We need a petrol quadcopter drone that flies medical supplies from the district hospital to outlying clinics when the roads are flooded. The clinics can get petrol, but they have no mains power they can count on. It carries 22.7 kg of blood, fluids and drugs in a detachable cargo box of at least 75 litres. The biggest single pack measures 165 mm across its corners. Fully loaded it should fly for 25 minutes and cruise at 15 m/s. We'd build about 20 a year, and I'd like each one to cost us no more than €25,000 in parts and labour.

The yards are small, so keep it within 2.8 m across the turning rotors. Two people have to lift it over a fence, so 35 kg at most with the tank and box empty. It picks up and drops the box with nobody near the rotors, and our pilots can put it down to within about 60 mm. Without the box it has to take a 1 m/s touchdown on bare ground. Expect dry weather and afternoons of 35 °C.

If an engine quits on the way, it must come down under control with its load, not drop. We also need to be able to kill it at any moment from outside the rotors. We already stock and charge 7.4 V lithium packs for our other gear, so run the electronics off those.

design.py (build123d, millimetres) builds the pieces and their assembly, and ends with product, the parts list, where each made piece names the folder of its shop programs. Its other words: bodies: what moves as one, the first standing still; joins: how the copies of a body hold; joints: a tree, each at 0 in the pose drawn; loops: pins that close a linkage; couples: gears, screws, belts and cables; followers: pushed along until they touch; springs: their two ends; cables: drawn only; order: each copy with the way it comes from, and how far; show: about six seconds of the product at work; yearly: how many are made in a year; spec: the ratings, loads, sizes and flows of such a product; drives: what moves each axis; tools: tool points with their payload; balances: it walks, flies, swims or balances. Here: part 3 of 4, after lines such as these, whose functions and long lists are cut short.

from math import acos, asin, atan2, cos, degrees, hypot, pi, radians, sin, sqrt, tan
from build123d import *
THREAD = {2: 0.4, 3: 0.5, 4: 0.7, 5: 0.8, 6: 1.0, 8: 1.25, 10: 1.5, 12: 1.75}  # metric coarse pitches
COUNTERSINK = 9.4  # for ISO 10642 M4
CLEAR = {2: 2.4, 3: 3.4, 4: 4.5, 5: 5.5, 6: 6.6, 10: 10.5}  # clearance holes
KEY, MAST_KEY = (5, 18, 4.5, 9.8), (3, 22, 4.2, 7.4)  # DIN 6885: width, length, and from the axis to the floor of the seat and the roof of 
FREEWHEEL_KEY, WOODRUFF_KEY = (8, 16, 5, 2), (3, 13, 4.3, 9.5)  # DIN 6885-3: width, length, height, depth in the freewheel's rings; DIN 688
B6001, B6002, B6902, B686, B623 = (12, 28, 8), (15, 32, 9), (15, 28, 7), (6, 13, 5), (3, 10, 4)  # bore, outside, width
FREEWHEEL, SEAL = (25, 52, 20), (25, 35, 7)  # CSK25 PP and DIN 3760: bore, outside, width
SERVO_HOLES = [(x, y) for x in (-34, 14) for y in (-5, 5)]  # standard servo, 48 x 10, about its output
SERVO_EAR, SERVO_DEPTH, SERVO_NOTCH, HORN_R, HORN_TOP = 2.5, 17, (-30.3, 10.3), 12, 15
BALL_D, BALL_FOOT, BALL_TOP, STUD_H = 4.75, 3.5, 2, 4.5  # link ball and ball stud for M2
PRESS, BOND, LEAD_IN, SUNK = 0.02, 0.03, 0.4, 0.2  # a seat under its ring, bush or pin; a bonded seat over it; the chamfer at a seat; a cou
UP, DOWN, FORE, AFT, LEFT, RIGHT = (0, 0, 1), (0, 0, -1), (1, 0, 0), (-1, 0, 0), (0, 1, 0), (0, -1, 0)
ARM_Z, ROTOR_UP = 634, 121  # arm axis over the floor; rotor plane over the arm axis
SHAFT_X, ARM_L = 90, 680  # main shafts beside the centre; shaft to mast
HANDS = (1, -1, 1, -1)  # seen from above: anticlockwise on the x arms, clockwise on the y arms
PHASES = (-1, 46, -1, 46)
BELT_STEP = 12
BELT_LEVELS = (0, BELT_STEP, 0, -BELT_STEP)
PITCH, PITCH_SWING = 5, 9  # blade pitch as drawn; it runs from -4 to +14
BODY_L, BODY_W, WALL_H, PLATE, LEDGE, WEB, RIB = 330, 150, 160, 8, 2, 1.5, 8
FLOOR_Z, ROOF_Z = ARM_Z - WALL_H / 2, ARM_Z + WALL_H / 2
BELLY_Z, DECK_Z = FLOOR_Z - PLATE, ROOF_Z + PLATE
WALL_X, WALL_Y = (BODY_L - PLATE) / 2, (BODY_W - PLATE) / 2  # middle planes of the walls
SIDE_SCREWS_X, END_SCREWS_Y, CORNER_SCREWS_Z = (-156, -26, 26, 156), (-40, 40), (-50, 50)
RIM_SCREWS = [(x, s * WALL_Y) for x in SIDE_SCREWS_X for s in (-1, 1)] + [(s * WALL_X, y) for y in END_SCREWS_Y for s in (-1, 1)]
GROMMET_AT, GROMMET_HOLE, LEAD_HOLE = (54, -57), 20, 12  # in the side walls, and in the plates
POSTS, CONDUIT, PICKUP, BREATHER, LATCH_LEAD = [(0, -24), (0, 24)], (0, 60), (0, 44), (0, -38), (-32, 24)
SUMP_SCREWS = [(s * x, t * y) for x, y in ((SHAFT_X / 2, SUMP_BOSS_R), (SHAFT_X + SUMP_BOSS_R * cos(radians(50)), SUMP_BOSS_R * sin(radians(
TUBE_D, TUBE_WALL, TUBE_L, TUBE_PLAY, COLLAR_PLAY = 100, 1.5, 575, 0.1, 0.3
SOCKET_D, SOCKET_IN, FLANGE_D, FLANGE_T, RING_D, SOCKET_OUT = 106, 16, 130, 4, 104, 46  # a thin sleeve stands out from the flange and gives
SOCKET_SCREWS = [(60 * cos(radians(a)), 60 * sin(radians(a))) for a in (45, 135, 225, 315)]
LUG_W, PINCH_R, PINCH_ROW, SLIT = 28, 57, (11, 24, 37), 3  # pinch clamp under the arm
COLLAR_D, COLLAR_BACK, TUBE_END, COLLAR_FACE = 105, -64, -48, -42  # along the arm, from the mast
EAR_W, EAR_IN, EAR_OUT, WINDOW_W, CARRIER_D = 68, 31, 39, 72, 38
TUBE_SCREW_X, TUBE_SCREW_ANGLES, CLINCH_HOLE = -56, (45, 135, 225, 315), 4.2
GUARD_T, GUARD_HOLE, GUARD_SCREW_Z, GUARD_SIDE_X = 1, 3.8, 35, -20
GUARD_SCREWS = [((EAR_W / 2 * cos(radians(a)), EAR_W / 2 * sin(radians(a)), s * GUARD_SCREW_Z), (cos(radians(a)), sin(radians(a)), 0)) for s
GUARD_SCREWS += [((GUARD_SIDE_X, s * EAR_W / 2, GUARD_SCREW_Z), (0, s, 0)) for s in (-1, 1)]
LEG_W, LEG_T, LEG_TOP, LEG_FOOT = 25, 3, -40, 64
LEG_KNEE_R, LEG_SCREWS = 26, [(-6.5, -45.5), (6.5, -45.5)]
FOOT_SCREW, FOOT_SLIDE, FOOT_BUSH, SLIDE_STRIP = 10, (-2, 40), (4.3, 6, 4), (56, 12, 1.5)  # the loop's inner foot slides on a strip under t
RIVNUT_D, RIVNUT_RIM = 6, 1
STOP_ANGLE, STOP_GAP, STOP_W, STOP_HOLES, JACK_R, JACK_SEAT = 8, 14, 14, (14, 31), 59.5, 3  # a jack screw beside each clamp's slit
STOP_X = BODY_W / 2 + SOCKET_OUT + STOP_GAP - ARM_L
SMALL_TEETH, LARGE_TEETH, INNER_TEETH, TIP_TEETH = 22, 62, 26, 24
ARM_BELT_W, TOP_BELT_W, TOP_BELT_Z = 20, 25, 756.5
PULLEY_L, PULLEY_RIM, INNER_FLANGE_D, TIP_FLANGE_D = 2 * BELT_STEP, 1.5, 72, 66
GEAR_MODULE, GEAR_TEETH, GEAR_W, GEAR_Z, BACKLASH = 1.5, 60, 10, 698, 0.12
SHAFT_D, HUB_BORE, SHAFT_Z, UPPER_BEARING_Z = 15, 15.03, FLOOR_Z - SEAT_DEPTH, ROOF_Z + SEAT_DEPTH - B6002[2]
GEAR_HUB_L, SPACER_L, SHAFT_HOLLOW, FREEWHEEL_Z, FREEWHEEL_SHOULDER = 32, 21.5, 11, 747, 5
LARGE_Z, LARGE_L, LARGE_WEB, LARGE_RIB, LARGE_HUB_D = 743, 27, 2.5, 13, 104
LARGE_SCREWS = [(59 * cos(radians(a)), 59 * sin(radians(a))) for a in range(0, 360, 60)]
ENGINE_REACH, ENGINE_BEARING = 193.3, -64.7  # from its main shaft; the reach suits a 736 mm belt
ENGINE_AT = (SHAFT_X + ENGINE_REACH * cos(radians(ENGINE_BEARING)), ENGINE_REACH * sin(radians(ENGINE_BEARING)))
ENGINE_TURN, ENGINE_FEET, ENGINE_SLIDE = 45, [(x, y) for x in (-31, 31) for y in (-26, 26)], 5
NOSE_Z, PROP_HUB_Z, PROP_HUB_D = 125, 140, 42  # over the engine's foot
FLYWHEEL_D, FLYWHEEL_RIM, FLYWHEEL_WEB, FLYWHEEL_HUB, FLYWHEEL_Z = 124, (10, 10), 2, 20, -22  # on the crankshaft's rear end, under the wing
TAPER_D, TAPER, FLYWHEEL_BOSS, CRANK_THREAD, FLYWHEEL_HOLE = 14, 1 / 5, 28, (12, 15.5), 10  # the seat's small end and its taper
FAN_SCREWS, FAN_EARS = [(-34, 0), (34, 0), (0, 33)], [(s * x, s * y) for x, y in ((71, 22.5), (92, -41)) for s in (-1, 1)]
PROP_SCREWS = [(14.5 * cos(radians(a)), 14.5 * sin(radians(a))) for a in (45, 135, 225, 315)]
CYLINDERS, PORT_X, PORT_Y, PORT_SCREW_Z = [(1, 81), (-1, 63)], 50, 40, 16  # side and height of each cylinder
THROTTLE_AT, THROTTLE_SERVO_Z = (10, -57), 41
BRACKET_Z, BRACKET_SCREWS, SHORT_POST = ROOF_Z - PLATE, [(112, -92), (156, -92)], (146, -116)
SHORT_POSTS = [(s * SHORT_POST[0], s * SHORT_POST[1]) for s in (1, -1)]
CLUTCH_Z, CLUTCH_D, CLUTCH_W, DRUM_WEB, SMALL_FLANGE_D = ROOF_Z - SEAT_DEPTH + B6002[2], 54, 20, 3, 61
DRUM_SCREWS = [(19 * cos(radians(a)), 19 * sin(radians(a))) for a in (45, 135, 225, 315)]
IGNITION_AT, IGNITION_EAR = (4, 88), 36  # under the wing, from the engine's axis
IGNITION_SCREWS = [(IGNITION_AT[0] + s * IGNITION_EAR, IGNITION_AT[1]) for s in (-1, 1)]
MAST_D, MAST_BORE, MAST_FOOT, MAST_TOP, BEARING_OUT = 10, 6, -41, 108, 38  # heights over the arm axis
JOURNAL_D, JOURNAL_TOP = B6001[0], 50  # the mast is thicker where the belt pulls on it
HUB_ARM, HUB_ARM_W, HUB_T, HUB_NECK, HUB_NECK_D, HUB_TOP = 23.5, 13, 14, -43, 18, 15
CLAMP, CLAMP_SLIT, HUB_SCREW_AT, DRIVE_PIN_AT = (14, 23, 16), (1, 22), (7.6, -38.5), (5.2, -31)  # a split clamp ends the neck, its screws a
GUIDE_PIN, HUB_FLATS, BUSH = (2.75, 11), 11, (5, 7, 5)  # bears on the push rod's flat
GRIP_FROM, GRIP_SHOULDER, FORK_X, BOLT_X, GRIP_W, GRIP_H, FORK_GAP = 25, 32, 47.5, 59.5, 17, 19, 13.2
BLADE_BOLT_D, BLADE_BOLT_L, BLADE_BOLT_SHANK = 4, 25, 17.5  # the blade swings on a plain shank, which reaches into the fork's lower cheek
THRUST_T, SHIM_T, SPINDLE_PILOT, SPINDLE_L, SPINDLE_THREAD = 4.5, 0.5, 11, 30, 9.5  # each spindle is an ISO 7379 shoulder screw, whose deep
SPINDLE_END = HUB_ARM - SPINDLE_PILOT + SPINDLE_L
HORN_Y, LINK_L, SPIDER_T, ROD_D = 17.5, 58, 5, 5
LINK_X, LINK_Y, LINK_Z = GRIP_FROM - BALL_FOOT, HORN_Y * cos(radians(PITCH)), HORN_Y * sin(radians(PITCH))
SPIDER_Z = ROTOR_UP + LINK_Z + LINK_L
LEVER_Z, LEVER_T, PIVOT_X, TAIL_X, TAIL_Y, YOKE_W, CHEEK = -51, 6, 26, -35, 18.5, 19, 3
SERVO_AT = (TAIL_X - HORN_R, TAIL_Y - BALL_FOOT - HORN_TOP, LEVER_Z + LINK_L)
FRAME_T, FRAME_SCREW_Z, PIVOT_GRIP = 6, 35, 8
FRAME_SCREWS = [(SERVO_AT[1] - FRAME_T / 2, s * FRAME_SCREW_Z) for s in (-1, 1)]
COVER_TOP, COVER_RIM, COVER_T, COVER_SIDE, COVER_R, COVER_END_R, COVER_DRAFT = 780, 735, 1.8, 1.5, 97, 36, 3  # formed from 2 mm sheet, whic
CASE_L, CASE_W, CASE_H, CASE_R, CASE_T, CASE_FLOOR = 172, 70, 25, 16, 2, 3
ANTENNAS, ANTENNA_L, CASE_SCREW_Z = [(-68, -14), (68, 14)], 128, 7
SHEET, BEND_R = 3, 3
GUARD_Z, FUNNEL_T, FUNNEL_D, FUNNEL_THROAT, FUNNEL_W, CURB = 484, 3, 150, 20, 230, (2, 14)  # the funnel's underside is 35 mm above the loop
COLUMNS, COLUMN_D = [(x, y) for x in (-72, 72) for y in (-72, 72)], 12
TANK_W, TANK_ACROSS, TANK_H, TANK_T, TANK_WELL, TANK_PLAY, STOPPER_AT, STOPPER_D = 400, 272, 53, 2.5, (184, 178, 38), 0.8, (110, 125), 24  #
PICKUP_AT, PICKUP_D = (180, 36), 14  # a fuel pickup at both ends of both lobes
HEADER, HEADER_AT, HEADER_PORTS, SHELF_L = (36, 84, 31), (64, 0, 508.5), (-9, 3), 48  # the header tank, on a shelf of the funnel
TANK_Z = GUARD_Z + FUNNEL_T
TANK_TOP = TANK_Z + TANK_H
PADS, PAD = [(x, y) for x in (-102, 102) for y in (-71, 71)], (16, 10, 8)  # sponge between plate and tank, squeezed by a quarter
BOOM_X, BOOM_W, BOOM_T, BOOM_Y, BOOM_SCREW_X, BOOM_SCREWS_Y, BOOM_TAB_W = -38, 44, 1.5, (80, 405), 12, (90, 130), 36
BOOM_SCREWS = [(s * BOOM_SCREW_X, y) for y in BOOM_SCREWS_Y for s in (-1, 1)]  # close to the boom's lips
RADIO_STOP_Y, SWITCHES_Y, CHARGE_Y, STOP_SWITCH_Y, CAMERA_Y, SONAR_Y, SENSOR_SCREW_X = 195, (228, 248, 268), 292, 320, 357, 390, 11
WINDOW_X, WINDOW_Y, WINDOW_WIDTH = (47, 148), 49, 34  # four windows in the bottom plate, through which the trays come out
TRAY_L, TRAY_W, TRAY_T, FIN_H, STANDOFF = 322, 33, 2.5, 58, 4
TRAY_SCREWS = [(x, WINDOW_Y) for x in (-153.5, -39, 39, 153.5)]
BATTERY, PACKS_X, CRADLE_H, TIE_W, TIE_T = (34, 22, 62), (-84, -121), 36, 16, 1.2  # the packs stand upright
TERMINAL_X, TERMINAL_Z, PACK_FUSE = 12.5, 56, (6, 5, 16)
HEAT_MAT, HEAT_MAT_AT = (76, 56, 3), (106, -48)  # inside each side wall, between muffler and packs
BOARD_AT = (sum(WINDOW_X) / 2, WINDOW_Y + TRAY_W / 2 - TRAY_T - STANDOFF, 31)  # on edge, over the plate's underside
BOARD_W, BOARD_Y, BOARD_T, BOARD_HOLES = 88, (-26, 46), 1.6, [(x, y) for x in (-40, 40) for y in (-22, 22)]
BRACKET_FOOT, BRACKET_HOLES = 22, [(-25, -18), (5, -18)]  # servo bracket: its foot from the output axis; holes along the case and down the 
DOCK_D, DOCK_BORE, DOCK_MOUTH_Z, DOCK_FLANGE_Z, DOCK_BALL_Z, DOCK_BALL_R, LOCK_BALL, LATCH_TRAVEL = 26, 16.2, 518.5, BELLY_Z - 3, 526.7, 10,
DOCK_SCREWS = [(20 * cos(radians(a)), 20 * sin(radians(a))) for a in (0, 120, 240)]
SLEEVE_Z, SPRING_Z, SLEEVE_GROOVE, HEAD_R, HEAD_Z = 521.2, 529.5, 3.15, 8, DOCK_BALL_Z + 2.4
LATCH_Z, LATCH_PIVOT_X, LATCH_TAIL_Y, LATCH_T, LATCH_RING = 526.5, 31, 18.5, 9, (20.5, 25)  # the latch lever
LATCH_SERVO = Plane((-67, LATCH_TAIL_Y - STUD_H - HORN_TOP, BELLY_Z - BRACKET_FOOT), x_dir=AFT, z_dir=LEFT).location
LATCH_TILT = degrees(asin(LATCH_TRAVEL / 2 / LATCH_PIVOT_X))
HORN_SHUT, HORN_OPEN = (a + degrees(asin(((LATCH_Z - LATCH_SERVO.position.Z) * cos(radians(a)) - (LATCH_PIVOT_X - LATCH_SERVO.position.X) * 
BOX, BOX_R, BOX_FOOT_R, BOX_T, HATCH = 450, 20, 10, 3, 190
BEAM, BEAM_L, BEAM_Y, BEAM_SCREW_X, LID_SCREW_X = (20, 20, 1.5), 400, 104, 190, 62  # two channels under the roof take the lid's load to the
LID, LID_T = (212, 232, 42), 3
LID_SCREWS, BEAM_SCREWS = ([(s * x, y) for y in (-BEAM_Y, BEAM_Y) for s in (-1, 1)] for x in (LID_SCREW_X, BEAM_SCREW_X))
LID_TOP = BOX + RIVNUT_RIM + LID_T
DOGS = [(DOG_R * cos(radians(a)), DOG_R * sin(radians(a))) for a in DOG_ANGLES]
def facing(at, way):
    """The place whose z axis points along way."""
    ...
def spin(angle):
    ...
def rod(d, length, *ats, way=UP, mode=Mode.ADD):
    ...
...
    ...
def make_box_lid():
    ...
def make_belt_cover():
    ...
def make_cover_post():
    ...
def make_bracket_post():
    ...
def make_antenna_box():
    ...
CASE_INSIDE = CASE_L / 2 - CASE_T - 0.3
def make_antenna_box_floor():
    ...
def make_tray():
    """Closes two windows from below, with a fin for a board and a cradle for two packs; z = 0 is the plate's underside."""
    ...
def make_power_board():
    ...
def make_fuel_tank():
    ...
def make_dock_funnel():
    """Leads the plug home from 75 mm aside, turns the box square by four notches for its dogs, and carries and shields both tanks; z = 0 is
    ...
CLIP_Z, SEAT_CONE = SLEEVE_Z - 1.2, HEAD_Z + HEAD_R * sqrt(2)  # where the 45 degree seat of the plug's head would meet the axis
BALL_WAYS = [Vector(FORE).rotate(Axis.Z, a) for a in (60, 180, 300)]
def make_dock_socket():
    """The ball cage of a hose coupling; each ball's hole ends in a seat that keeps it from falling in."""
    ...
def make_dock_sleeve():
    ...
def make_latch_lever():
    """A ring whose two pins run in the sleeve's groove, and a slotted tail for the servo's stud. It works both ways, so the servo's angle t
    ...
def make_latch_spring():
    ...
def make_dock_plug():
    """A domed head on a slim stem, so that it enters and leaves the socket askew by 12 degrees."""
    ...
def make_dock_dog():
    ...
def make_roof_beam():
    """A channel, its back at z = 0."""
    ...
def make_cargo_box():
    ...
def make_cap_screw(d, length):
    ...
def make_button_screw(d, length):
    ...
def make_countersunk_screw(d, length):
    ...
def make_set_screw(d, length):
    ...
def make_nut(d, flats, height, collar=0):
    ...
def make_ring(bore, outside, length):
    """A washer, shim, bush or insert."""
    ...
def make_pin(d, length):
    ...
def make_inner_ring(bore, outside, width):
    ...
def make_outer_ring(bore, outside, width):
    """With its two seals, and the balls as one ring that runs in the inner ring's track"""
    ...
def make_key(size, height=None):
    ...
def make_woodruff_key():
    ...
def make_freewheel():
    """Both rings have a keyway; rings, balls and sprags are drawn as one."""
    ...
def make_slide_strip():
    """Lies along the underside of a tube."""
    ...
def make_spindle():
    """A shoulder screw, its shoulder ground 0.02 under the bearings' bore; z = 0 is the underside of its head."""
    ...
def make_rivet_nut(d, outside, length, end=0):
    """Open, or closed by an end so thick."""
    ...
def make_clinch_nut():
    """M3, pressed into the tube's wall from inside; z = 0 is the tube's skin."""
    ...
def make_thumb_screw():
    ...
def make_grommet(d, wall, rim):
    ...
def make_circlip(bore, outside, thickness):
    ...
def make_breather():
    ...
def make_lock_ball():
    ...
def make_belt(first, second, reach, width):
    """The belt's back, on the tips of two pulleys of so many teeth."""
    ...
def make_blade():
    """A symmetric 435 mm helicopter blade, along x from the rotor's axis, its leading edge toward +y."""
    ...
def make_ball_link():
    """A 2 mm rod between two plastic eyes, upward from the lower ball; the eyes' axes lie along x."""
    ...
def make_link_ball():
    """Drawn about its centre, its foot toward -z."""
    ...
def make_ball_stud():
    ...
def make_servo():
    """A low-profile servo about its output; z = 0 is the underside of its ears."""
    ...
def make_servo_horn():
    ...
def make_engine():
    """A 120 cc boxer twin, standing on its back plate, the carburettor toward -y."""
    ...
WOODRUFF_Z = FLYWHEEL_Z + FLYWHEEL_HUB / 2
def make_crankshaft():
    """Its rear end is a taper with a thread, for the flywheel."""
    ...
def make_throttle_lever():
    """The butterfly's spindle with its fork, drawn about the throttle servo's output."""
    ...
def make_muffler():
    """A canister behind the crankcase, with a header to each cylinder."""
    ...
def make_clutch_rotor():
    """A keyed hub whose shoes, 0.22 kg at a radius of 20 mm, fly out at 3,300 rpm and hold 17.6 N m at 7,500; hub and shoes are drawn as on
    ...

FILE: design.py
def make_clutch_drum():
    """z = 0 is the face that the small pulley sits on; its spigot centres the pulley and shuts the bearings in."""
    r, mouth, spigot = CLUTCH_D / 2, CLUTCH_Z + 1.5 - SMALL_Z, SMALL_BEARINGS_Z - SMALL_Z
    with BuildPart() as drum:
        revolve(half_section([(r, mouth), (r + 1.5, mouth), (r + 1.5, -2), (SMALL_FLANGE_D / 2, -2), (SMALL_FLANGE_D / 2, 0), (SMALL_BORE / 2 - 0.02, 0), (SMALL_BORE / 2 - 0.02, spigot), (12.5, spigot),
                              (12.5, -DRUM_WEB), (r, -DRUM_WEB)]), Axis.Z)
        hole(CLEAR[4], DRUM_WEB, *DRUM_SCREWS)
        sink(COUNTERSINK, *at_z(DRUM_SCREWS, -DRUM_WEB), way=UP)
    return drum.part


def make_antenna():
    return turned([(0, -9), (3.15, -9), (3.15, 0), (7.5, 0), (7.5, 32), (4.5, 66), (2.8, 68), (2.3, ANTENNA_L, 1), (0, ANTENNA_L)])


def make_module(length, width, height):
    """A cased unit or a pack."""
    with BuildPart() as module:
        Box(length, width, height, align=(Align.CENTER, Align.CENTER, Align.MIN))
        fillet(module.edges().filter_by(Axis.Z), 2)
    return module.part


def make_ignition_unit():
    with BuildPart() as unit:
        add(make_module(36, 60, 20))
        block((-6, 6), (-IGNITION_EAR - 5, IGNITION_EAR + 5), (0, 2))
        hole(CLEAR[3], 2, (0, -IGNITION_EAR), (0, IGNITION_EAR), way=UP)
    return unit.part


def make_vision_computer():
    with BuildPart() as computer:
        add(make_module(86, 54, BOARD_T))
        block((-8, 8), (-8, 8), (0, 3.5))
        block((-43, -22), (-8, 8), (0, 15))
        block((29, 43), (-16, -2), (0, 9))
        for s in (-1, 1):
            block((-29, 29), (s * 21, s * 26), (0, 10))
        hole(3.2, BOARD_T, *BOARD_HOLES, way=UP)
    return computer.part


def make_sensor(width, barrel, reach):
    """A camera, a sonar, or a receiver with its antenna, that hangs under the boom."""
    with BuildPart() as sensor:
        block((-16, 16), (-width / 2, width / 2), (-8, 0))
        rod(barrel, reach, (0, 0), way=DOWN)
        hole(barrel - 3, 1.5, (0, 0, -reach), way=UP)
        hole(3, 7, (-SENSOR_SCREW_X, 0), (SENSOR_SCREW_X, 0))
    return sensor.part


def make_speed_pickup():
    with BuildPart() as pickup:
        rod(8, 24, (0, 0, GEAR_Z + GEAR_W + 1 - DECK_Z))
        add(make_nut(7, 13, 4))
    return pickup.part


def make_toggle_switch():
    with BuildPart() as switch:
        block((-6.5, 6.5), (-4, 4), (-10, 0))
        block((-5, 5), (-0.4, 0.4), (-15, -10))
        revolve(half_section([(0, 0), (3, 0), (3, 8), (1.35, 8), (1.6, 18, 0.6), (0, 18)]), Axis.Z)
    return switch.part


def make_charging_socket():
    return turned([(0, -10), (5, -10), (5, -2), (7.5, -2), (7.5, 0), (6, 0), (6, 10, 0.5), (4.5, 10), (4.5, 3), (0, 3)])


def make_socket_cap():
    return turned([(6, 5), (7.5, 5), (7.5, 11.5, 0.8), (0, 11.5), (0, 10), (6, 10)])


def make_stop_switch():
    """A mushroom button that latches open, for the ground crew while the rotors stand."""
    return turned([(0, -15.5), (7, -15.5), (7, -8), (8, -8), (8, 0), (9.5, 0), (9.5, 5), (5, 5), (5, 9), (12, 9), (12, 15, 2), (0, 15)])


def make_strap(width, height):
    """Round a pack or a tank, and the floor that it stands on."""
    with BuildPart() as strap:
        block((-TIE_W / 2, TIE_W / 2), (-width / 2 - TIE_T, width / 2 + TIE_T), (-TRAY_T - TIE_T, height + TIE_T))
        block((-TIE_W / 2, TIE_W / 2), (-width / 2, width / 2), (-TRAY_T, height), Mode.SUBTRACT)
    return strap.part


def make_tank_stopper():
    """An expanding stopper with a filler valve and a vent, drawn as wide as its screw swells it."""
    with BuildPart() as stopper:
        revolve(half_section([(0, -12), (STOPPER_D / 2 + 1.5, -12, 2), (STOPPER_D / 2 + 1.5, 0), (16, 0), (16, 4), (5, 4), (5, 14), (0, 14)]), Axis.Z)
        rod(4, 16, (0, 10))
    return stopper.part


BARB_Z, BARB_L, PORT_L = 6, 12, 8


def make_fuel_pickup(*barbs):
    """A standpipe in a rubber bush. Its foot is a fine mesh, 1 mm over the floor, that passes fuel and, being wet, shuts out air; so the engines draw from whichever pickup is covered."""
    foot = TANK_T + 1 - TANK_H
    with BuildPart() as pickup:
        revolve(half_section([(0, foot), (6, foot), (6, foot + 5), (2.5, foot + 5), (2.5, -6), (PICKUP_D / 2, -6, 1), (PICKUP_D / 2, 0), (9, 0), (9, 2), (3.5, 2), (3.5, BARB_Z + 3), (0, BARB_Z + 3)]), Axis.Z)
        for way in barbs:
            rod(4, BARB_L, (0, 0, BARB_Z), way=way)
    return pickup.part

def make_header_tank():
    """Stays full, and traps what air gets past the pickups: 80 ml, 40 seconds of flight. Each end has an inlet from one lobe and an outlet to one engine."""
    with BuildPart() as header:
        Box(*HEADER, align=(Align.CENTER, Align.CENTER, Align.MIN))
        fillet(header.edges(), 5)
        rod(4, HEADER[1] + 2 * PORT_L, *[(x, -HEADER[1] / 2 - PORT_L, HEADER[2] / 2) for x in HEADER_PORTS], way=LEFT)
    return header.part


# ---- Places
def each(frames, *places):
    """Every place within every frame."""
    return [frame * (place if isinstance(place, Location) else Pos(*place)) for frame in frames for place in places]


def copies(piece, places):
    return [place * piece for place in places]


def lying(points, z, way=UP):
    return [facing((x, y, z), way) for x, y in points]


def pin_pair(x, y, z):
    return [facing((x, s * y, z), (0, s, 0)) for s in (-1, 1)]


OVER, SIDES = Rot(180, 0, 0), [spin(0), spin(180)]
ROOTS = [spin(90 * a) * Pos(SHAFT_X * (1 - a % 2), 0, ARM_Z) for a in range(4)]  # x along each arm, from its shaft
TIPS = each(ROOTS, (ARM_L, 0, 0))
WALLS = each(ROOTS, Plane((BODY_W / 2, 0, 0), x_dir=LEFT, z_dir=FORE).location)
SIDE_WALLS, END_WALLS = WALLS[1::2], WALLS[0::2]
MASTS = [tip * spin(phase) for tip, phase in zip(TIPS, PHASES)]
HUBS = each(MASTS, (0, 0, ROTOR_UP))
SPOKES = each(HUBS, *[spin(90 * k) for k in range(4)])  # x along each blade
SPOKE_HANDS = [hand for hand in HANDS for _ in range(4)]
PITCHED = [spoke * Rot(hand * PITCH, 0, 0) for spoke, hand in zip(SPOKES, SPOKE_HANDS)]
GRIPS = [place if hand > 0 else place * OVER for place, hand in zip(PITCHED, SPOKE_HANDS)]
LINKS = [spoke * Pos(LINK_X, hand * LINK_Y, LINK_Z) for spoke, hand in zip(SPOKES, SPOKE_HANDS)]
SPIDERS = [mast * Pos(0, 0, SPIDER_Z) * Rot(90 - 90 * hand, 0, 0) for mast, hand in zip(MASTS, HANDS)]
INNER_PULLEYS = [Pos(SHAFT_X, 0, ARM_Z), Pos(-SHAFT_X, 0, ARM_Z), *[spin(180 / GEAR_TEETH) * Pos(0, 0, ARM_Z + s * BELT_STEP) for s in (-1, 1)]]
TIP_PULLEYS = [mast * Pos(0, 0, level) * OVER for mast, level in zip(MASTS, BELT_LEVELS)]
STOPS = each(TIPS, Rot(STOP_ANGLE, 0, 0) * Pos(STOP_X, 0, -TUBE_D / 2 - RIVNUT_RIM) * OVER)
CARRIERS = each(TIPS, spin(0), OVER)
MAST_BEARINGS = each(CARRIERS, (0, 0, BEARING_OUT - B6001[2]))
GRIP_BEARINGS = each(SPOKES, facing((GRIP_FROM, 0, 0), FORE), facing((SPINDLE_END - SHIM_T - B686[2], 0, 0), FORE))
ROD_BEARINGS = each(TIPS, (0, 0, ROD_SHOULDER - B623[2]))
PITCH_SERVOS = each(TIPS, Plane(SERVO_AT, x_dir=UP, z_dir=LEFT).location)
SERVO_LINKS = each(TIPS, Pos(TAIL_X, TAIL_Y, LEVER_Z) * spin(90))
LINK_BALLS = each(LINKS, facing((0, 0, 0), AFT), facing((0, 0, LINK_L), FORE)) + each(SERVO_LINKS, facing((0, 0, 0), FORE), facing((0, 0, LINK_L), FORE))
AXLES = [Pos(SHAFT_X, 0, 0), Pos(-SHAFT_X, 0, 0), spin(180 / GEAR_TEETH)]  # the centre gear stands half a tooth on
MAINS, CENTRE = AXLES[:2], AXLES[2:]
SHAFT_BEARINGS = each(AXLES, (0, 0, SHAFT_Z), (0, 0, UPPER_BEARING_Z))
ENGINES = each(SIDES, Pos(*ENGINE_AT, FLOOR_Z) * spin(ENGINE_TURN))
CRANKS = each(SIDES, Pos(*ENGINE_AT, 0) * spin(ENGINE_TURN))
FLYWHEELS = each(ENGINES, (0, 0, FLYWHEEL_Z))
SHAFT_ENDS = each(MAINS, (0, 0, MAIN_TOP)) + each(CENTRE, (0, 0, UPPER_BEARING_Z + B6002[2]))
THROTTLE_SERVOS = each(ENGINES, (*THROTTLE_AT, THROTTLE_SERVO_Z))
BRACKETS = [*THROTTLE_SERVOS, LATCH_SERVO]
SERVOS = PITCH_SERVOS + BRACKETS
HORNS = PITCH_SERVOS + each(THROTTLE_SERVOS, spin(180)) + [LATCH_SERVO * spin(90 - HORN_SHUT)]
LATCH_PIVOT = Pos(LATCH_PIVOT_X, 0, LATCH_Z)
LATCH_LEVER = LATCH_PIVOT * Rot(0, -LATCH_TILT, 0) * Pos(-LATCH_PIVOT_X, 0, 0)
TRAYS = each(SIDES, (0, 0, BELLY_Z))  # rear, front
POWER_BOARD, COMPUTER = BOARDS = each(TRAYS, Plane(BOARD_AT, x_dir=FORE, z_dir=RIGHT).location)
PACKS = each(TRAYS[::-1], *[(x, WINDOW_Y, 0) for x in PACKS_X])  # controls A, ignition 1, controls B, ignition 2
IGNITIONS = each(ENGINES, Pos(*IGNITION_AT, -PLATE) * spin(90) * OVER)
TUBE_NUTS = each(TIPS, *[facing(Vector(TUBE_SCREW_X, 0, 0) + tube_way(a) * (TUBE_D / 2), tube_way(a)) for a in TUBE_SCREW_ANGLES])
COVER_SEATS = lying(POSTS, COVER_TOP + CASE_FLOOR) + lying(SHORT_POSTS, COVER_TOP)
CASE_INNER = COVER_TOP + CASE_FLOOR
AUTOPILOT, RECEIVER, RADIO = Pos(-35, 0, CASE_INNER), Pos(22, 0, CASE_INNER), Pos(52, -6, CASE_INNER)
STOPPER = Pos(*STOPPER_AT, TANK_TOP)
END_PICKUPS, TEE_PICKUPS = each(SIDES, Pos(*PICKUP_AT, TANK_TOP) * spin(90)), each(SIDES, (*PICKUP_AT[::-1], TANK_TOP))
FEET = each(TIPS, facing((FOOT_X, 0, -TUBE_D / 2 - RIVNUT_RIM), DOWN))
FUSED_PACKS = (0, 1, 3)
BEAMS = [Pos(0, s * BEAM_Y, BOX - BOX_T) * OVER for s in (-1, 1)]


def beside_tip_pulleys(section):
    """The places of the spacers of this size, which hold each tip pulley at its belt's height."""
    gaps = lambda level: ((-BETWEEN_BEARINGS, level - PULLEY_L / 2), (level + PULLEY_L / 2, BETWEEN_BEARINGS))
    return [mast * Pos(0, 0, z0) for mast, level in zip(MASTS, BELT_LEVELS) for z0, z1 in gaps(level) if z1 - z0 == section[-1][1]]


if __name__ == "__main__":
    button_3x6, button_4x8, button_4x10, button_4x12 = make_button_screw(3, 6), make_button_screw(4, 8), make_button_screw(4, 10), make_button_screw(4, 12)
    assembly = Compound(children=[
        Pos(0, 0, BELLY_Z) * make_bottom_plate(),  # Bottom plate-1
        Pos(0, 0, ROOF_Z) * make_top_plate(),  # Top plate-1
        *copies(make_side_wall(), SIDE_WALLS),  # Side wall
        *copies(make_end_wall(), END_WALLS),  # End wall
        *copies(make_countersunk_screw(4, 16), lying(RIM_SCREWS, BELLY_Z + SUNK, DOWN) + lying(RIM_SCREWS, DECK_Z - SUNK)),  # Plate screw, thread lock
        *copies(make_button_screw(4, 16), each(SIDE_WALLS, *[(s * WALL_X, z, 0) for s in (-1, 1) for z in CORNER_SCREWS_Z])),  # Corner screw, thread lock
        *copies(make_pin(4, 16), each(END_WALLS, *[facing((0, s * (WALL_H / 2 - 9), -PLATE / 2), (0, s, 0)) for s in (-1, 1)])),  # Dowel
        *copies(make_grommet(GROMMET_HOLE, WEB, 1.8), each(SIDE_WALLS, (*GROMMET_AT, -PLATE))),  # Grommet
        *copies(make_module(*HEAT_MAT), each(SIDE_WALLS, (*HEAT_MAT_AT, -PLATE - HEAT_MAT[2]))),  # Heat mat
        *copies(make_arm_socket(), WALLS),  # Arm socket
        *copies(button_4x12, each(WALLS, *at_z(SOCKET_SCREWS, FLANGE_T))),  # Socket screw, thread lock
        *copies(make_cap_screw(4, 25), each(WALLS, *[facing((LUG_W / 2, -PINCH_R, z), FORE) for z in PINCH_ROW])),  # Pinch screw, thread lock
        *copies(make_main_shaft(), each(MAINS, (0, 0, SHAFT_Z))),  # Main shaft
        *copies(make_centre_shaft(), each(CENTRE, (0, 0, SHAFT_Z))),  # Centre shaft
        *copies(make_outer_ring(*B6002), SHAFT_BEARINGS),  # Shaft bearing outer ring
        *copies(make_inner_ring(*B6002), SHAFT_BEARINGS),  # Shaft bearing inner ring
        *copies(make_key(KEY), each(MAINS, *[(0, 0, z) for z in MAIN_KEYS]) + each(CENTRE, *[(0, 0, z) for z in CENTRE_KEYS]) + each(CRANKS, (0, 0, ENGINE_KEY_Z))),  # Key
        *copies(make_inner_pulley(), INNER_PULLEYS),  # Inner pulley
        *copies(make_inner_flange(), each(INNER_PULLEYS, (0, 0, -PULLEY_L / 2))),  # Inner flange
        *copies(make_long_spacer(), each(MAINS, (0, 0, ARM_Z + PULLEY_L / 2))),  # Long spacer
        *copies(make_spacer(), each(MAINS, (0, 0, UPPER_BEARING_Z + B6002[2])) + each(CENTRE, (0, 0, ARM_Z + PULLEY_L))),  # Spacer
        *copies(make_gear(), each(AXLES, (0, 0, GEAR_Z))),  # Gear
        *copies(make_gear_spacer(), each(AXLES, (0, 0, GEAR_Z + GEAR_W))),  # Gear spacer
        Pos(0, 0, ROOF_Z) * make_gear_case(),  # Gear case-1
        *copies(make_ring(*SEAL), each(AXLES, (0, 0, ROOF_Z + SEAL_Z))),  # Shaft seal
        *copies(make_button_screw(3, 16), lying(SUMP_SCREWS, DECK_Z)),  # Case screw, thread lock
        Pos(*BREATHER, DECK_Z) * make_breather(),  # Breather-1
        *copies(make_ring(6.4, 18, 1.6), SHAFT_ENDS),  # End washer
        *copies(make_button_screw(6, 12), each(SHAFT_ENDS, (0, 0, 1.6))),  # End screw, thread lock
        *copies(make_freewheel_sleeve(), each(MAINS, (0, 0, FREEWHEEL_Z))),  # Freewheel sleeve
        *copies(make_freewheel(), each(MAINS, (0, 0, FREEWHEEL_Z))),  # Freewheel
        *copies(make_key(HUB_KEY, FREEWHEEL_KEY[2]), each(each(MAINS, (0, 0, FREEWHEEL_Z + FREEWHEEL[2] / 2)), spin(0), spin(180) * Pos(INNER_KEY_R - OUTER_KEY_R, 0))),  # Freewheel key
        *copies(make_pulley_hub(), each(MAINS, (0, 0, FREEWHEEL_Z))),  # Pulley hub
        *copies(make_large_pulley(), each(MAINS, (0, 0, LARGE_Z))),  # Large pulley
        *copies(button_4x10, each(MAINS, *lying(LARGE_SCREWS, FREEWHEEL_Z + HUB_FLOOR - LARGE_WEB, DOWN))),  # Pulley screw, thread lock
        *copies(make_belt(LARGE_TEETH, SMALL_TEETH, ENGINE_REACH, TOP_BELT_W), each(SIDES, Pos(SHAFT_X, 0, TOP_BELT_Z) * spin(ENGINE_BEARING))),  # Engine belt
        *copies(make_belt(INNER_TEETH, TIP_TEETH, ARM_L, ARM_BELT_W), [root * Pos(0, 0, level) for root, level in zip(ROOTS, BELT_LEVELS)]),  # Arm belt
        *copies(make_engine(), ENGINES),  # Engine
        *copies(make_crankshaft(), ENGINES),  # Crankshaft
        *copies(make_throttle_lever(), THROTTLE_SERVOS),  # Throttle lever
        *copies(make_cap_screw(5, 16), each(ENGINES, *lying(ENGINE_FEET, -PLATE - 1, DOWN))),  # Engine screw, thread lock
        *copies(make_ring(5.3, 10, 1), each(ENGINES, *lying(ENGINE_FEET, -PLATE, DOWN))),  # Engine washer
        *copies(make_muffler(), ENGINES),  # Muffler
        *copies(make_cap_screw(5, 12), each(ENGINES, *[facing((side * PORT_X, PORT_Y + 4, z + s * PORT_SCREW_Z), LEFT) for side, z in CYLINDERS for s in (-1, 1)])),  # Muffler screw, high-temperature thread lock
        *copies(make_engine_shaft(), each(CRANKS, (0, 0, ENGINE_SHAFT_Z))),  # Engine shaft
        *copies(make_button_screw(5, 16), each(CRANKS, *at_z(PROP_SCREWS, ENGINE_SHAFT_Z + ENGINE_FLANGE))),  # Flange screw, thread lock
        *copies(make_flywheel(), FLYWHEELS),  # Flywheel
        *copies(make_woodruff_key(), each(ENGINES, (0, 0, WOODRUFF_Z))),  # Woodruff key
        *copies(make_ring(13, 24, 2.5), each(FLYWHEELS, OVER)),  # Flywheel washer
        *copies(make_nut(12, 18, 10.8), each(FLYWHEELS, OVER * Pos(0, 0, 2.5))),  # Flywheel nut, thread lock
        *copies(make_fan_cover(), ENGINES),  # Fan cover
        *copies(make_fan_guard(), ENGINES),  # Fan guard
        *copies(make_button_screw(3, 8), each(ENGINES, *lying(FAN_SCREWS, FAN_SPLIT, DOWN), *lying(FAN_EARS, FAN_SPLIT - FAN_EAR_T, DOWN))),  # Fan screw, nylon patch
        *copies(make_engine_bracket(), each(SIDES, (0, 0, BRACKET_Z))),  # Engine bracket
        *copies(make_ring(6.4, 12, 1.6), each(SIDES, *at_z(BRACKET_SCREWS, DECK_Z))),  # Bracket washer
        *copies(make_button_screw(6, 20), each(SIDES, *at_z(BRACKET_SCREWS, DECK_Z + 1.6))),  # Bracket screw, thread lock
        *copies(make_outer_ring(*B6002), each(CRANKS, (0, 0, ENGINE_BEARING_Z))),  # Engine bearing outer ring
        *copies(make_inner_ring(*B6002), each(CRANKS, (0, 0, ENGINE_BEARING_Z))),  # Engine bearing inner ring
        *copies(make_clutch_rotor(), each(CRANKS, (0, 0, CLUTCH_Z))),  # Clutch rotor
        *copies(make_clutch_drum(), each(CRANKS, (0, 0, SMALL_Z))),  # Clutch drum
        *copies(make_countersunk_screw(4, 10), each(CRANKS, *lying(DRUM_SCREWS, SMALL_Z - DRUM_WEB + SUNK, DOWN))),  # Clutch screw, thread lock
        *copies(make_outer_ring(*B6902), each(CRANKS, (0, 0, SMALL_BEARINGS_Z), (0, 0, TOP_BELT_Z))),  # Pulley bearing outer ring
        *copies(make_inner_ring(*B6902), each(CRANKS, (0, 0, SMALL_BEARINGS_Z), (0, 0, TOP_BELT_Z))),  # Pulley bearing inner ring
        *copies(make_small_pulley(), each(CRANKS, (0, 0, SMALL_Z))),  # Small pulley
        *copies(make_circlip(14.3, 18.6, 1), each(CRANKS, (0, 0, ENGINE_CLIP_Z))),  # Shaft circlip
        *copies(make_arm_tube(), TIPS),  # Arm tube
        *copies(make_tip_housing(), TIPS),  # Tip housing
        *copies(make_clinch_nut(), TUBE_NUTS),  # Clinch nut
        *copies(button_3x6, each(TUBE_NUTS, (0, 0, (COLLAR_D - TUBE_D) / 2))),  # Tube screw, thread lock
        *copies(make_landing_loop(), TIPS),  # Landing loop
        *copies(make_rivet_nut(4, RIVNUT_D, 9), each(TIPS, (FOOT_X, 0, -TUBE_D / 2)) + each(STOPS, *lying([(x, 0) for x in STOP_HOLES], -RIVNUT_RIM, DOWN))),  # Rivet nut
        *copies(make_arm_stop(), STOPS),  # Arm stop
        *copies(button_4x10, each(STOPS, *[(x, 0, STOP_FOOT) for x in STOP_HOLES])),  # Stop screw, thread lock
        *copies(make_set_screw(5, 25), each(STOPS, facing((25 - STOP_GAP - JACK_SEAT, 0, JACK_H), FORE))),  # Jack screw, nylon patch
        *copies(button_4x8, each(TIPS, *[facing((COLLAR_FACE + LEG_T, y, z), FORE) for y, z in LEG_SCREWS])),  # Loop screw, thread lock
        *copies(make_slide_strip(), each(TIPS, (FOOT_X + FOOT_BUSH[1], 0, 0))),  # Slide strip
        *copies(make_ring(*FOOT_BUSH), FEET),  # Foot bush
        *copies(make_ring(4.3, 12, 1), each(FEET, (0, 0, FOOT_BUSH[2]))),  # Foot washer
        *copies(button_4x12, each(FEET, (0, 0, FOOT_BUSH[2] + 1))),  # Foot screw, thread lock
        *copies(make_tip_guard(), TIPS),  # Tip guard
        *copies(button_3x6, each(TIPS, *[facing(Vector(at) + Vector(way) * GUARD_T, way) for at, way in GUARD_SCREWS])),  # Guard screw, nylon patch
        *copies(make_bearing_carrier(), CARRIERS),  # Bearing carrier
        *copies(make_outer_ring(*B6001), MAST_BEARINGS),  # Mast bearing outer ring
        *copies(make_inner_ring(*B6001), MAST_BEARINGS),  # Mast bearing inner ring
        *copies(make_mast(), MASTS),  # Mast
        *copies(make_ring(*BUSH), each(MASTS, (0, 0, MAST_FOOT), (0, 0, ROTOR_UP + HUB_SEAT))),  # Rod bush
        *copies(make_mast_collar(), each(MASTS, (0, 0, BEARING_OUT))),  # Mast collar
        *copies(make_set_screw(4, 4), each(MASTS, facing((JOURNAL_D / 2 + 4, 0, BEARING_OUT + COLLAR_SCREW_Z), FORE))),  # Collar screw, thread lock
        *copies(make_tip_pulley(), TIP_PULLEYS),  # Tip pulley
        *copies(make_tip_flange(), each(TIP_PULLEYS, (0, 0, -PULLEY_L / 2))),  # Tip flange
        *copies(make_key(MAST_KEY), each(TIP_PULLEYS, (0, 0, PULLEY_RIM / 2))),  # Mast key
        *copies(make_short_mast_spacer(), beside_tip_pulleys(SHORT_MAST_SPACER)),  # Short mast spacer
        *copies(make_mast_spacer(), beside_tip_pulleys(MAST_SPACER)),  # Mast spacer
        *copies(make_long_mast_spacer(), beside_tip_pulleys(LONG_MAST_SPACER)),  # Long mast spacer
        *copies(make_hub(), HUBS),  # Rotor hub
        *copies(make_cap_screw(4, 14), each(HUBS, *[facing(at, way) for at, way in HUB_SCREWS])),  # Hub screw, thread lock
        *copies(make_pin(3, CLAMP[0]), each(HUBS, *[facing(at, FORE) for at in DRIVE_PINS])),  # Drive pin
        *copies(make_pin(2, 10), each(HUBS, facing((GUIDE_PIN[0], -5, GUIDE_PIN[1]), LEFT))),  # Guide pin
        *copies(make_spindle(), each(SPOKES, facing((SPINDLE_END, 0, 0), FORE))),  # Spindle, thread lock
        *copies(make_ring(6.1, 8, GRIP_FROM - HUB_ARM), each(SPOKES, facing((HUB_ARM, 0, 0), FORE))),  # Spindle washer
        *copies(make_grip(), GRIPS),  # Blade grip
        *copies(make_outer_ring(*B686), GRIP_BEARINGS),  # Grip bearing outer ring
        *copies(make_inner_ring(*B686), GRIP_BEARINGS),  # Grip bearing inner ring
        *copies(make_ring(6.2, 12, THRUST_T - 1.5), each(SPOKES, facing((GRIP_SHOULDER, 0, 0), FORE))),  # Thrust bearing cage
        *copies(make_ring(6, 12, 1.5), each(SPOKES, facing((GRIP_SHOULDER + THRUST_T - 1.5, 0, 0), FORE))),  # Thrust bearing race
        *copies(make_ring(6.1, 8, SHIM_T), each(SPOKES, facing((GRIP_SHOULDER + THRUST_T, 0, 0), FORE), facing((SPINDLE_END - SHIM_T, 0, 0), FORE))),  # Shim
        *copies(make_blade(), GRIPS),  # Rotor blade
        *copies(make_button_screw(BLADE_BOLT_D, BLADE_BOLT_L), each(PITCHED, (BOLT_X, 0, GRIP_H / 2))),  # Blade bolt
        *copies(make_nut(4, 7, 3.2, 1.8), each(PITCHED, facing((BOLT_X, 0, -GRIP_H / 2), DOWN))),  # Blade nut
        *copies(make_ball_link(), LINKS + SERVO_LINKS),  # Ball link
        *copies(make_link_ball(), LINK_BALLS),  # Link ball
        *copies(make_cap_screw(2, 10), each(LINK_BALLS, (0, 0, BALL_TOP))),  # Link screw, thread lock
        *copies(make_spider(), SPIDERS),  # Pitch spider
        *copies(make_button_screw(3, 10), each(MASTS, (0, 0, SPIDER_Z + SPIDER_T / 2))),  # Spider screw, thread lock
        *copies(make_push_rod(), MASTS),  # Push rod
        *copies(make_outer_ring(*B623), ROD_BEARINGS),  # Rod bearing outer ring
        *copies(make_inner_ring(*B623), ROD_BEARINGS),  # Rod bearing inner ring
        *copies(make_nut(3, 5.5, 2.4, 1.6), each(ROD_BEARINGS, OVER)),  # Rod nut
        *copies(make_yoke(), each(TIPS, (0, 0, LEVER_Z))),  # Yoke
        *copies(make_pitch_lever(), each(TIPS, (0, 0, LEVER_Z))),  # Pitch lever
        *copies(make_pivot_block(), each(TIPS, (PIVOT_X, 0, LEVER_Z))),  # Pivot block
        LATCH_PIVOT * make_latch_block(),  # Latch block-1
        LATCH_LEVER * make_latch_lever(),  # Latch lever-1
        *copies(make_cap_screw(3, 16), each(TIPS, facing((PIVOT_X, 0, -EAR_OUT - PIVOT_GRIP), DOWN)) + [facing((LATCH_PIVOT_X, 0, BELLY_Z - PIVOT_GRIP), DOWN)]),  # Pivot screw, thread lock
        *copies(make_pin(3, 8), each(TIPS, *pin_pair(0, 5.2, LEVER_Z), *pin_pair(PIVOT_X, 5.2, LEVER_Z)) + each([LATCH_LEVER], *pin_pair(0, 16.5, 0)) + each([LATCH_PIVOT], *pin_pair(0, 5.2, 0))),  # Lever pin
        *copies(make_servo_frame(), PITCH_SERVOS),  # Servo frame
        *copies(make_cap_screw(3, 12), each(TIPS, *[facing((SERVO_AT[0] - 7, y, z), AFT) for y, z in FRAME_SCREWS])),  # Frame screw, thread lock
        *copies(make_servo(), SERVOS),  # Servo
        *copies(make_servo_horn(), HORNS),  # Servo horn

        *copies(button_3x6, each(SERVOS, *at_z(SERVO_HOLES, SERVO_EAR))),  # Servo screw, thread lock
        *copies(make_ball_stud(), each(HORNS[4:], (0, HORN_R, HORN_TOP))),  # Ball stud
        *copies(make_servo_bracket(), BRACKETS),  # Servo bracket
        *copies(button_4x8, each(BRACKETS, *[facing((x, BRACKET_FOOT - SHEET, z), RIGHT) for x, z in BRACKET_HOLES])),  # Angle screw, thread lock
        *copies(make_cover_post(), lying(POSTS, DECK_Z)),  # Cover post
        *copies(make_bracket_post(), lying(SHORT_POSTS, ROOF_Z)),  # Bracket post
        Pos(0, 0, COVER_TOP) * make_belt_cover(),  # Belt cover-1
        *copies(make_ring(4.3, 12, 1), COVER_SEATS),  # Cover washer
        *copies(button_4x10, each(COVER_SEATS, (0, 0, 1))),  # Cover screw, nylon patch
        Pos(0, 0, COVER_TOP) * make_antenna_box_floor(),  # Antenna box floor-1
        Pos(0, 0, COVER_TOP) * make_antenna_box(),  # Antenna box-1
        *copies(make_button_screw(3, 8), [facing((s * CASE_L / 2, 0, COVER_TOP + CASE_SCREW_Z), (s, 0, 0)) for s in (-1, 1)]),  # Box screw
        *copies(make_antenna(), lying(ANTENNAS, COVER_TOP + CASE_H)),  # Antenna
        *copies(make_nut(6.3, 8, 2), lying(ANTENNAS, COVER_TOP + CASE_H - CASE_T, DOWN)),  # Antenna nut
        AUTOPILOT * make_module(56, 42, 12),  # Autopilot-1
        RECEIVER * make_module(30, 30, 9),  # Position receiver-1
        RADIO * make_module(20, 40, 7),  # Radio-1
        *copies(make_grommet(LEAD_HOLE, PLATE, 1.5), [Pos(*LATCH_LEAD, BELLY_Z), Pos(*CONDUIT, ROOF_Z)]),  # Plate grommet
        Pos(*PICKUP, DECK_Z) * make_speed_pickup(),  # Speed pickup-1
        *copies(make_tray(), TRAYS),  # Tray
        *copies(button_4x10, each(TRAYS, *lying(TRAY_SCREWS, -TRAY_T, DOWN))),  # Tray screw, thread lock
        *copies(turned(ring_section(3, 4, -6, 0)), each(BOARDS, *BOARD_HOLES) + [facing((s * CASE_INSIDE, 0, COVER_TOP + CASE_SCREW_Z), (s, 0, 0)) for s in (-1, 1)] + each(ENGINES, *lying(FAN_EARS, FAN_SPLIT, DOWN))),  # Insert
        *copies(make_module(*BATTERY), PACKS),  # Battery
        *copies(make_strap(*BATTERY[1:]), PACKS),  # Battery strap
        *copies(make_module(*PACK_FUSE), each([PACKS[k] for k in FUSED_PACKS], (-TERMINAL_X, -(BATTERY[1] + PACK_FUSE[1]) / 2, TERMINAL_Z + 4 - PACK_FUSE[2]))),  # Charging fuse
        COMPUTER * make_vision_computer(),  # Vision computer-1
        POWER_BOARD * make_power_board(),  # Power board-1
        *copies(button_3x6, each(BOARDS, *at_z(BOARD_HOLES, BOARD_T))),  # Board screw, nylon patch
        *copies(make_ignition_unit(), IGNITIONS),  # Ignition unit
        *copies(make_button_screw(3, 8), each(ENGINES, *lying(IGNITION_SCREWS, -PLATE - 2, DOWN))),  # Ignition screw, thread lock
        Pos(BOOM_X, 0, FLOOR_Z) * make_sensor_boom(),  # Sensor boom-1
        *copies(button_4x8, lying([(BOOM_X + x, y) for x, y in BOOM_SCREWS], FLOOR_Z + BOOM_T)),  # Boom screw, thread lock
        Pos(BOOM_X, CAMERA_Y, FLOOR_Z) * make_sensor(32, 14, 26),  # Camera-1
        Pos(BOOM_X, SONAR_Y, FLOOR_Z) * make_sensor(22, 16, 20),  # Sonar-1
        Pos(BOOM_X, RADIO_STOP_Y, FLOOR_Z) * make_sensor(30, 7, 55),  # Stop receiver-1
        *copies(button_3x6, lying([(BOOM_X + s * SENSOR_SCREW_X, y) for y in SENSORS_Y for s in (-1, 1)], FLOOR_Z + BOOM_T)),  # Sensor screw, nylon patch
        *copies(make_toggle_switch(), lying([(BOOM_X, y) for y in SWITCHES_Y], FLOOR_Z + BOOM_T, DOWN)),  # Switch
        *copies(make_nut(6, 10, 3.2), lying([(BOOM_X, y) for y in SWITCHES_Y], FLOOR_Z, DOWN)),  # Switch nut
        facing((BOOM_X, CHARGE_Y, FLOOR_Z + BOOM_T), DOWN) * make_charging_socket(),  # Charging socket-1
        facing((BOOM_X, STOP_SWITCH_Y, FLOOR_Z), DOWN) * make_stop_switch(),  # Stop switch-1
        facing((BOOM_X, CHARGE_Y, FLOOR_Z), DOWN) * make_nut(12, 15, 3),  # Socket nut-1
        facing((BOOM_X, CHARGE_Y, FLOOR_Z + BOOM_T), DOWN) * make_socket_cap(),  # Socket cap-1
        Pos(BOOM_X, STOP_SWITCH_Y, FLOOR_Z + BOOM_T) * make_nut(16, 19, 3),  # Stop switch nut-1
        Pos(0, 0, TANK_Z) * make_fuel_tank(),  # Fuel tank-1
        *copies(make_module(*PAD), lying(PADS, BELLY_Z - PAD[2])),  # Tank pad
        STOPPER * make_tank_stopper(),  # Tank stopper-1
        *copies(make_fuel_pickup(FORE), END_PICKUPS),  # Fuel pickup
        *copies(make_fuel_pickup(FORE, AFT), TEE_PICKUPS),  # Fuel pickup with tee
        Pos(*HEADER_AT) * make_header_tank(),  # Header tank-1
        Pos(*HEADER_AT) * spin(90) * make_strap(HEADER[0], HEADER[2]),  # Header strap-1
        Pos(0, 0, GUARD_Z) * make_dock_funnel(),  # Dock funnel-1
        *copies(button_4x10, lying(COLUMNS, BELLY_Z - 4, DOWN)),  # Funnel screw, nylon patch
        Pos(0, 0, 0) * make_dock_socket(),  # Dock socket-1
        *copies(button_4x10, lying(DOCK_SCREWS, DOCK_FLANGE_Z, DOWN)),  # Dock screw, thread lock
        *copies(make_lock_ball(), [Pos(Vector(0, 0, DOCK_BALL_Z) + way * DOCK_BALL_R) for way in BALL_WAYS]),  # Lock ball
        Pos(0, 0, SPRING_Z) * make_latch_spring(),  # Latch spring-1
        Pos(0, 0, 0) * make_dock_sleeve(),  # Dock sleeve-1
        Pos(0, 0, CLIP_Z) * make_circlip(24.9, 30.5, 1.2),  # Circlip-1
        Pos(0, 0, 0) * make_dock_plug(),  # Dock plug-1
        facing((0, 0, LID_TOP - LID_T), DOWN) * make_ring(10.5, 20, 2),  # Plug washer-1
        facing((0, 0, LID_TOP - LID_T - 2), DOWN) * make_nut(10, 16, 8.4, 3),  # Plug nut-1
        Pos(0, 0, LID_TOP - LID_T) * make_box_lid(),  # Box lid-1
        *copies(make_dock_dog(), lying(DOGS, LID_TOP)),  # Dock dog
        *copies(make_button_screw(5, 12), lying(DOGS, LID_TOP - LID_T, DOWN)),  # Dog screw, thread lock
        *copies(make_roof_beam(), BEAMS),  # Roof beam
        *copies(make_ring(5.3, 15, 1.2), lying(BEAM_SCREWS, BOX)),  # Beam washer
        *copies(make_button_screw(5, 16), lying(BEAM_SCREWS, BOX + 1.2)),  # Beam screw
        *copies(make_nut(5, 8, 4.7, 1.5), lying(BEAM_SCREWS, BOX - BOX_T - BEAM[2], DOWN)),  # Beam nut
        *copies(make_rivet_nut(6, 9, 16, 2), lying(LID_SCREWS, BOX, DOWN)),  # Box rivet nut
        Pos(0, 0, BOX) * make_ring(HATCH + 1, HATCH + 11, 1.5),  # Lid gasket-1
        *copies(make_thumb_screw(), lying(LID_SCREWS, LID_TOP)),  # Thumb screw, nylon patch
        Pos(0, 0, 0) * make_cargo_box(),  # Cargo box-1
    ])


# ---- The product
LOCKS = {**dict.fromkeys(("Plate screw", "Corner screw", "Socket screw", "Pinch screw", "End screw", "Clutch screw", "Engine screw", "Flange screw", "Bracket screw", "Spindle", "Hub screw", "Link screw",
                          "Spider screw", "Tube screw", "Loop screw", "Foot screw", "Angle screw", "Boom screw", "Pulley screw", "Collar screw", "Dock screw", "Pivot screw", "Frame screw",
                          "Servo screw", "Tray screw", "Ignition screw", "Case screw", "Stop screw", "Dog screw", "Flywheel nut"), ", thread lock"),
         **dict.fromkeys(("Guard screw", "Cover screw", "Thumb screw", "Board screw", "Sensor screw", "Jack screw", "Funnel screw", "Fan screw"), ", nylon patch"), "Muffler screw": ", high-temperature thread lock"}


def full(name):
    return name + LOCKS.get(name, "")


def of(name, k=0, per=1):
    """The names in the k-th set of per copies."""
    return [f"{full(name)}-{k * per + j + 1}" for j in range(per)]


def one(name, k=0):
    return of(name, k)[0]


def sets(k, *names):
    """The k-th set of each piece; a pair (name, per) has several copies in a set."""
    return [copy for name in names for copy in (of(name, k) if isinstance(name, str) else of(name[0], k, name[1]))]


def point(frame, *at):
    return [round(v, 4) for v in (frame * Pos(*at)).position]


def along(frame, way):
    return [round(v, 6) for v in (frame * Pos(*way)).position - frame.position]


def made(name, material, finish, **more):
    return {name: {"folder": name.lower().replace(" ", "_"), "material": material, "finish": finish, **more}}


def unit(name, what, finish, grams, **more):
    return {full(name): {"bought": what, "finish": finish, "grams": grams, **more}}


def thread(d, at, way, length, male=False, pitch=None):
    at = Vector(*at)
    return {"male": male, "d": d, "pitch": pitch or THREAD[d], "from": list(at), "to": list(at + Vector(way) * length)}


AL, AL7, AL5, SHAFT_STEEL = "aluminium 6061-T6", "aluminium 7075-T6", "aluminium 5052-H32", "alloy steel 42CrMo4"
SILVER, BLACK, RED = "#c2c2c6 anodised", "#1c1c1e anodised", "#a8141c anodised"
ENGINE_UNIT = "two-stroke boxer twin petrol engine (combustion motor) 120 cc, 9.3 kW, 12.7 N m, 7500 rpm, with carburettor, Hall pickup and tapered rear shaft"
SERVO_UNIT = "low-profile digital servo 40 x 20 mm, 7.4 V, 2 N m, 0.1 s per 60 degrees, 3 A at stall, with potentiometer, feedback wire and horn"
MAST_BEARING = "ball bearing 6001-2RS C3, 12 x 28 x 8"  # its k5 journal takes 0.006 of the 0.011 to 0.025 mm of clearance
SHAFT_BEARING, PULLEY_BEARING = "ball bearing 6002-2RS C3, 15 x 32 x 9", "ball bearing 6902-2RS C3, 15 x 28 x 7"  # C3, as both rings are pressed
ROD_BEARING = "ball bearing 623-2RS, 3 x 10 x 4"
CLUTCH_UNIT, LINK_UNIT, THRUST_UNIT = "centrifugal clutch 54 mm, 17 N m at 7500 rpm", "ball link rod M2 x 58 with two 4.75 mm balls", "thrust ball bearing F6-12M, 6 x 12 x 4.5"
STANDARD = {
    "ISO10642 M4x10": ["Clutch screw"], "ISO10642 M4x16": ["Plate screw"], "ISO7380 M3x6": ["Tube screw", "Guard screw", "Servo screw", "Board screw", "Sensor screw"], "ISO7380 M3x8": ["Box screw", "Ignition screw", "Fan screw"],
    "ISO7380 M3x10": ["Spider screw"], "ISO7380 M3x16": ["Case screw"], "ISO7380 M4x8": ["Loop screw", "Angle screw", "Boom screw"],
    "ISO7380 M4x10": ["Pulley screw", "Stop screw", "Cover screw", "Tray screw", "Funnel screw", "Dock screw"], "ISO7380 M4x12": ["Socket screw", "Foot screw"], "ISO7380 M4x16": ["Corner screw"],
    "ISO7380 M5x12": ["Dog screw"], "ISO7380 M5x16": ["Flange screw", "Beam screw"], "ISO7380 M6x12": ["End screw"], "ISO7380 M6x20": ["Bracket screw"],
    "ISO4762 M2x10": ["Link screw"], "ISO4762 M3x12": ["Frame screw"], "ISO4762 M3x16": ["Pivot screw"], "ISO4762 M4x14": ["Hub screw"], "ISO4762 M4x25": ["Pinch screw"], "ISO4762 M5x12": ["Muffler screw"],
    "ISO4762 M5x16": ["Engine screw"], "ISO4026 M4x4": ["Collar screw"], "ISO4026 M5x25": ["Jack screw"], "ISO10511 M3": ["Rod nut"], "ISO10511 M4": ["Blade nut"], "ISO7040 M5": ["Beam nut"],
    "ISO7040 M10": ["Plug nut"], "ISO7089 M5": ["Engine washer"], "ISO7089 M6": ["Bracket washer"], "ISO7089 M10": ["Plug washer"], "ISO2338 2x10": ["Guide pin"], "ISO2338 3x8": ["Lever pin"],
    "ISO2338 3x14": ["Drive pin"], "ISO2338 4x16": ["Dowel"], "INSERT M3x6": ["Insert"], "BALL 6": ["Lock ball"], "ISO4035 M6x0.75": ["Switch nut"], "ISO4032 M12": ["Flywheel nut"], "ISO7089 M12": ["Flywheel washer"],
    "BEARING 686": ["Grip bearing outer ring", "Grip bearing inner ring"]}
FINISHES = {**dict.fromkeys(("Guard screw", "Box screw", "Spider screw", "Blade nut", "Link screw", "Hub screw", "Drive pin", "Collar screw"), "blackened steel"),
            "Insert": "brass", "Flywheel nut": "zinc steel", "Flywheel washer": "zinc steel"}

PIECES = {
    **{full(name): {"bought": size, "finish": FINISHES.get(name, "stainless steel")} for size, names in STANDARD.items() for name in names},
    **{k: v for name in ("Bottom plate", "Top plate", "Side wall", "End wall", "Gear case", "Arm socket", "Arm stop", "Engine bracket", "Spacer", "Long spacer", "Gear spacer", "Inner flange", "Tip flange", "Arm tube",
                         "Tip housing", "Short mast spacer", "Mast spacer", "Long mast spacer", "Yoke", "Pivot block", "Latch block", "Servo frame", "Cover post", "Bracket post", "Box lid",
                         "Dock dog") for k, v in made(name, AL, SILVER).items()},
    **{k: v for name in ("Inner pulley", "Tip pulley", "Small pulley", "Large pulley", "Pitch lever", "Latch lever", "Landing loop") for k, v in made(name, AL7, SILVER).items()},
    **{k: v for name in ("Servo bracket", "Sensor boom") for k, v in made(name, AL5, SILVER).items()},
    **{k: v for name in ("Rotor hub", "Blade grip", "Pitch spider", "Pulley hub") for k, v in made(name, AL7, BLACK).items()},
    **{k: v for name in ("Main shaft", "Centre shaft", "Engine shaft", "Freewheel sleeve", "Mast", "Push rod") for k, v in made(name, SHAFT_STEEL, "blackened steel").items()},
    **{k: v for name in ("Antenna box", "Antenna box floor", "Tray") for k, v in made(name, "PA12", "#202022 plastic").items()},
    **{k: v for name in ("Fan cover", "Fan guard") for k, v in made(name, "PA12", "#c8c8ca plastic").items()},
    **made("Gear", "case-hardening steel 16MnCr5", "steel"), **made("Flywheel", "steel C45", "zinc steel"),
    **made("Bearing carrier", AL, RED), **made("Mast collar", AL, RED), **made("Tip guard", "PC", "clear"), **made("Belt cover", "PC", "clear"),
    **made("Fuel tank", "HDPE", "#d8d8d4 plastic"), **made("Cargo box", "HDPE", "#c8c8ca plastic"), **made("Dock funnel", "PA12", "#d8d8d4 plastic"), **made("Dock socket", AL7, "#55554c anodised"),
    **made("Dock plug", "stainless steel 420", "stainless steel"), **made("Dock sleeve", "stainless steel 420", "stainless steel"), **made("Roof beam", "aluminium 6063-T6", "aluminium"),
    **made("Latch spring", "stainless steel 304", "stainless steel"), **made("Power board", "FR4", "green plastic"),
    **unit("Engine", ENGINE_UNIT, "#8e8e8c paint", 2000, material="aluminium", threads=[
        *[thread(5, (x, y, 0), UP, 10) for x, y in ENGINE_FEET], *[thread(5, (side * PORT_X, PORT_Y, z + s * PORT_SCREW_Z), RIGHT, 14) for side, z in CYLINDERS for s in (-1, 1)],
        *[thread(4, (THROTTLE_AT[0] + x, THROTTLE_AT[1] + BRACKET_FOOT, THROTTLE_SERVO_Z + z), LEFT, 10) for x, z in BRACKET_HOLES]]),
    **unit("Crankshaft", ENGINE_UNIT, "#8e8e8c paint", 325, material="steel", threads=[*[thread(5, (x, y, PROP_HUB_Z), DOWN, 12) for x, y in PROP_SCREWS], thread(CRANK_THREAD[0], (0, 0, FLYWHEEL_Z + 1), DOWN, CRANK_THREAD[1], True)]),
    **unit("Throttle lever", ENGINE_UNIT, "steel", 6),
    **unit("Muffler", "twin-inlet canister muffler for a 120 cc twin", "#8e8e8c paint", 220, material="aluminium"),
    **unit("Clutch rotor", CLUTCH_UNIT, "zinc steel", 260, material="steel"), **unit("Clutch drum", CLUTCH_UNIT, "zinc steel", 105, material="steel"),
    **unit("Freewheel", "sprag freewheel with ball bearing and two keyways CSK25 PP 2RS, 25 x 52 x 20, 85 N m", "blackened steel", 160, material="steel"),
    **unit("Mast bearing outer ring", MAST_BEARING, "#a8141c paint", 17, material="steel"),
    **unit("Mast bearing inner ring", MAST_BEARING, "steel", 6, material="steel"),
    **{k: v for name, what, grams in (("Shaft", SHAFT_BEARING, (22, 9)), ("Engine", SHAFT_BEARING, (22, 9)), ("Pulley", PULLEY_BEARING, (12, 5)), ("Rod", ROD_BEARING, (1.2, 0.4)))
       for ring, g in zip(("outer", "inner"), grams) for k, v in unit(f"{name} bearing {ring} ring", what, "stainless steel", g, material="steel").items()},
    **unit("Shaft seal", "radial shaft seal DIN 3760 A 25 x 35 x 7, NBR", "black rubber", 6, material="rubber NBR"),
    **unit("Breather", "breather plug M8 with sintered filter", "brass", 7, threads=[thread(8, (0, 0, 0), DOWN, 7, True)]),
    **unit("Engine belt", "high-power toothed belt HTD 736-8M-25, 8 mm pitch", "black rubber", 100, material="rubber CR"),
    **unit("Arm belt", "toothed belt HTD 1560-8M-20, 8 mm pitch", "black rubber", 168, material="rubber CR"),
    **unit("Spindle", "shoulder screw ISO 7379 6 x 30 M5, 12.9", "blackened steel", 10, material="steel", threads=[thread(5, (0, 0, -SPINDLE_L), DOWN, SPINDLE_THREAD, True)]),
    **unit("Rotor blade", "helicopter rotor blade 435 mm, symmetric, glass epoxy", "#d4d4d8 paint", 55, material="glass epoxy"),
    **unit("Blade bolt", "shanked rotor blade bolt M4 x 25 with button head, plain for 17.5 mm, 12.9", "blackened steel", 2.9, material="steel",
           threads=[thread(BLADE_BOLT_D, (0, 0, -BLADE_BOLT_SHANK), DOWN, BLADE_BOLT_L - BLADE_BOLT_SHANK, True)]),
    **unit("Ball link", LINK_UNIT, "#1c1c1e plastic", 2), **unit("Link ball", LINK_UNIT, "blackened steel", 0.3),
    **unit("Thrust bearing cage", THRUST_UNIT, "steel", 1.2), **unit("Thrust bearing race", THRUST_UNIT, "steel", 0.8),
    **unit("Servo", SERVO_UNIT, "#202022 plastic", 58), **unit("Servo horn", SERVO_UNIT, BLACK, 4, threads=[thread(2, (0, HORN_R, HORN_TOP), DOWN, 3)]),
    **unit("Ball stud", "ball stud M2, 4.75 mm", "steel", 0.6, threads=[thread(2, (0, 0, 0), DOWN, 3, True)]),
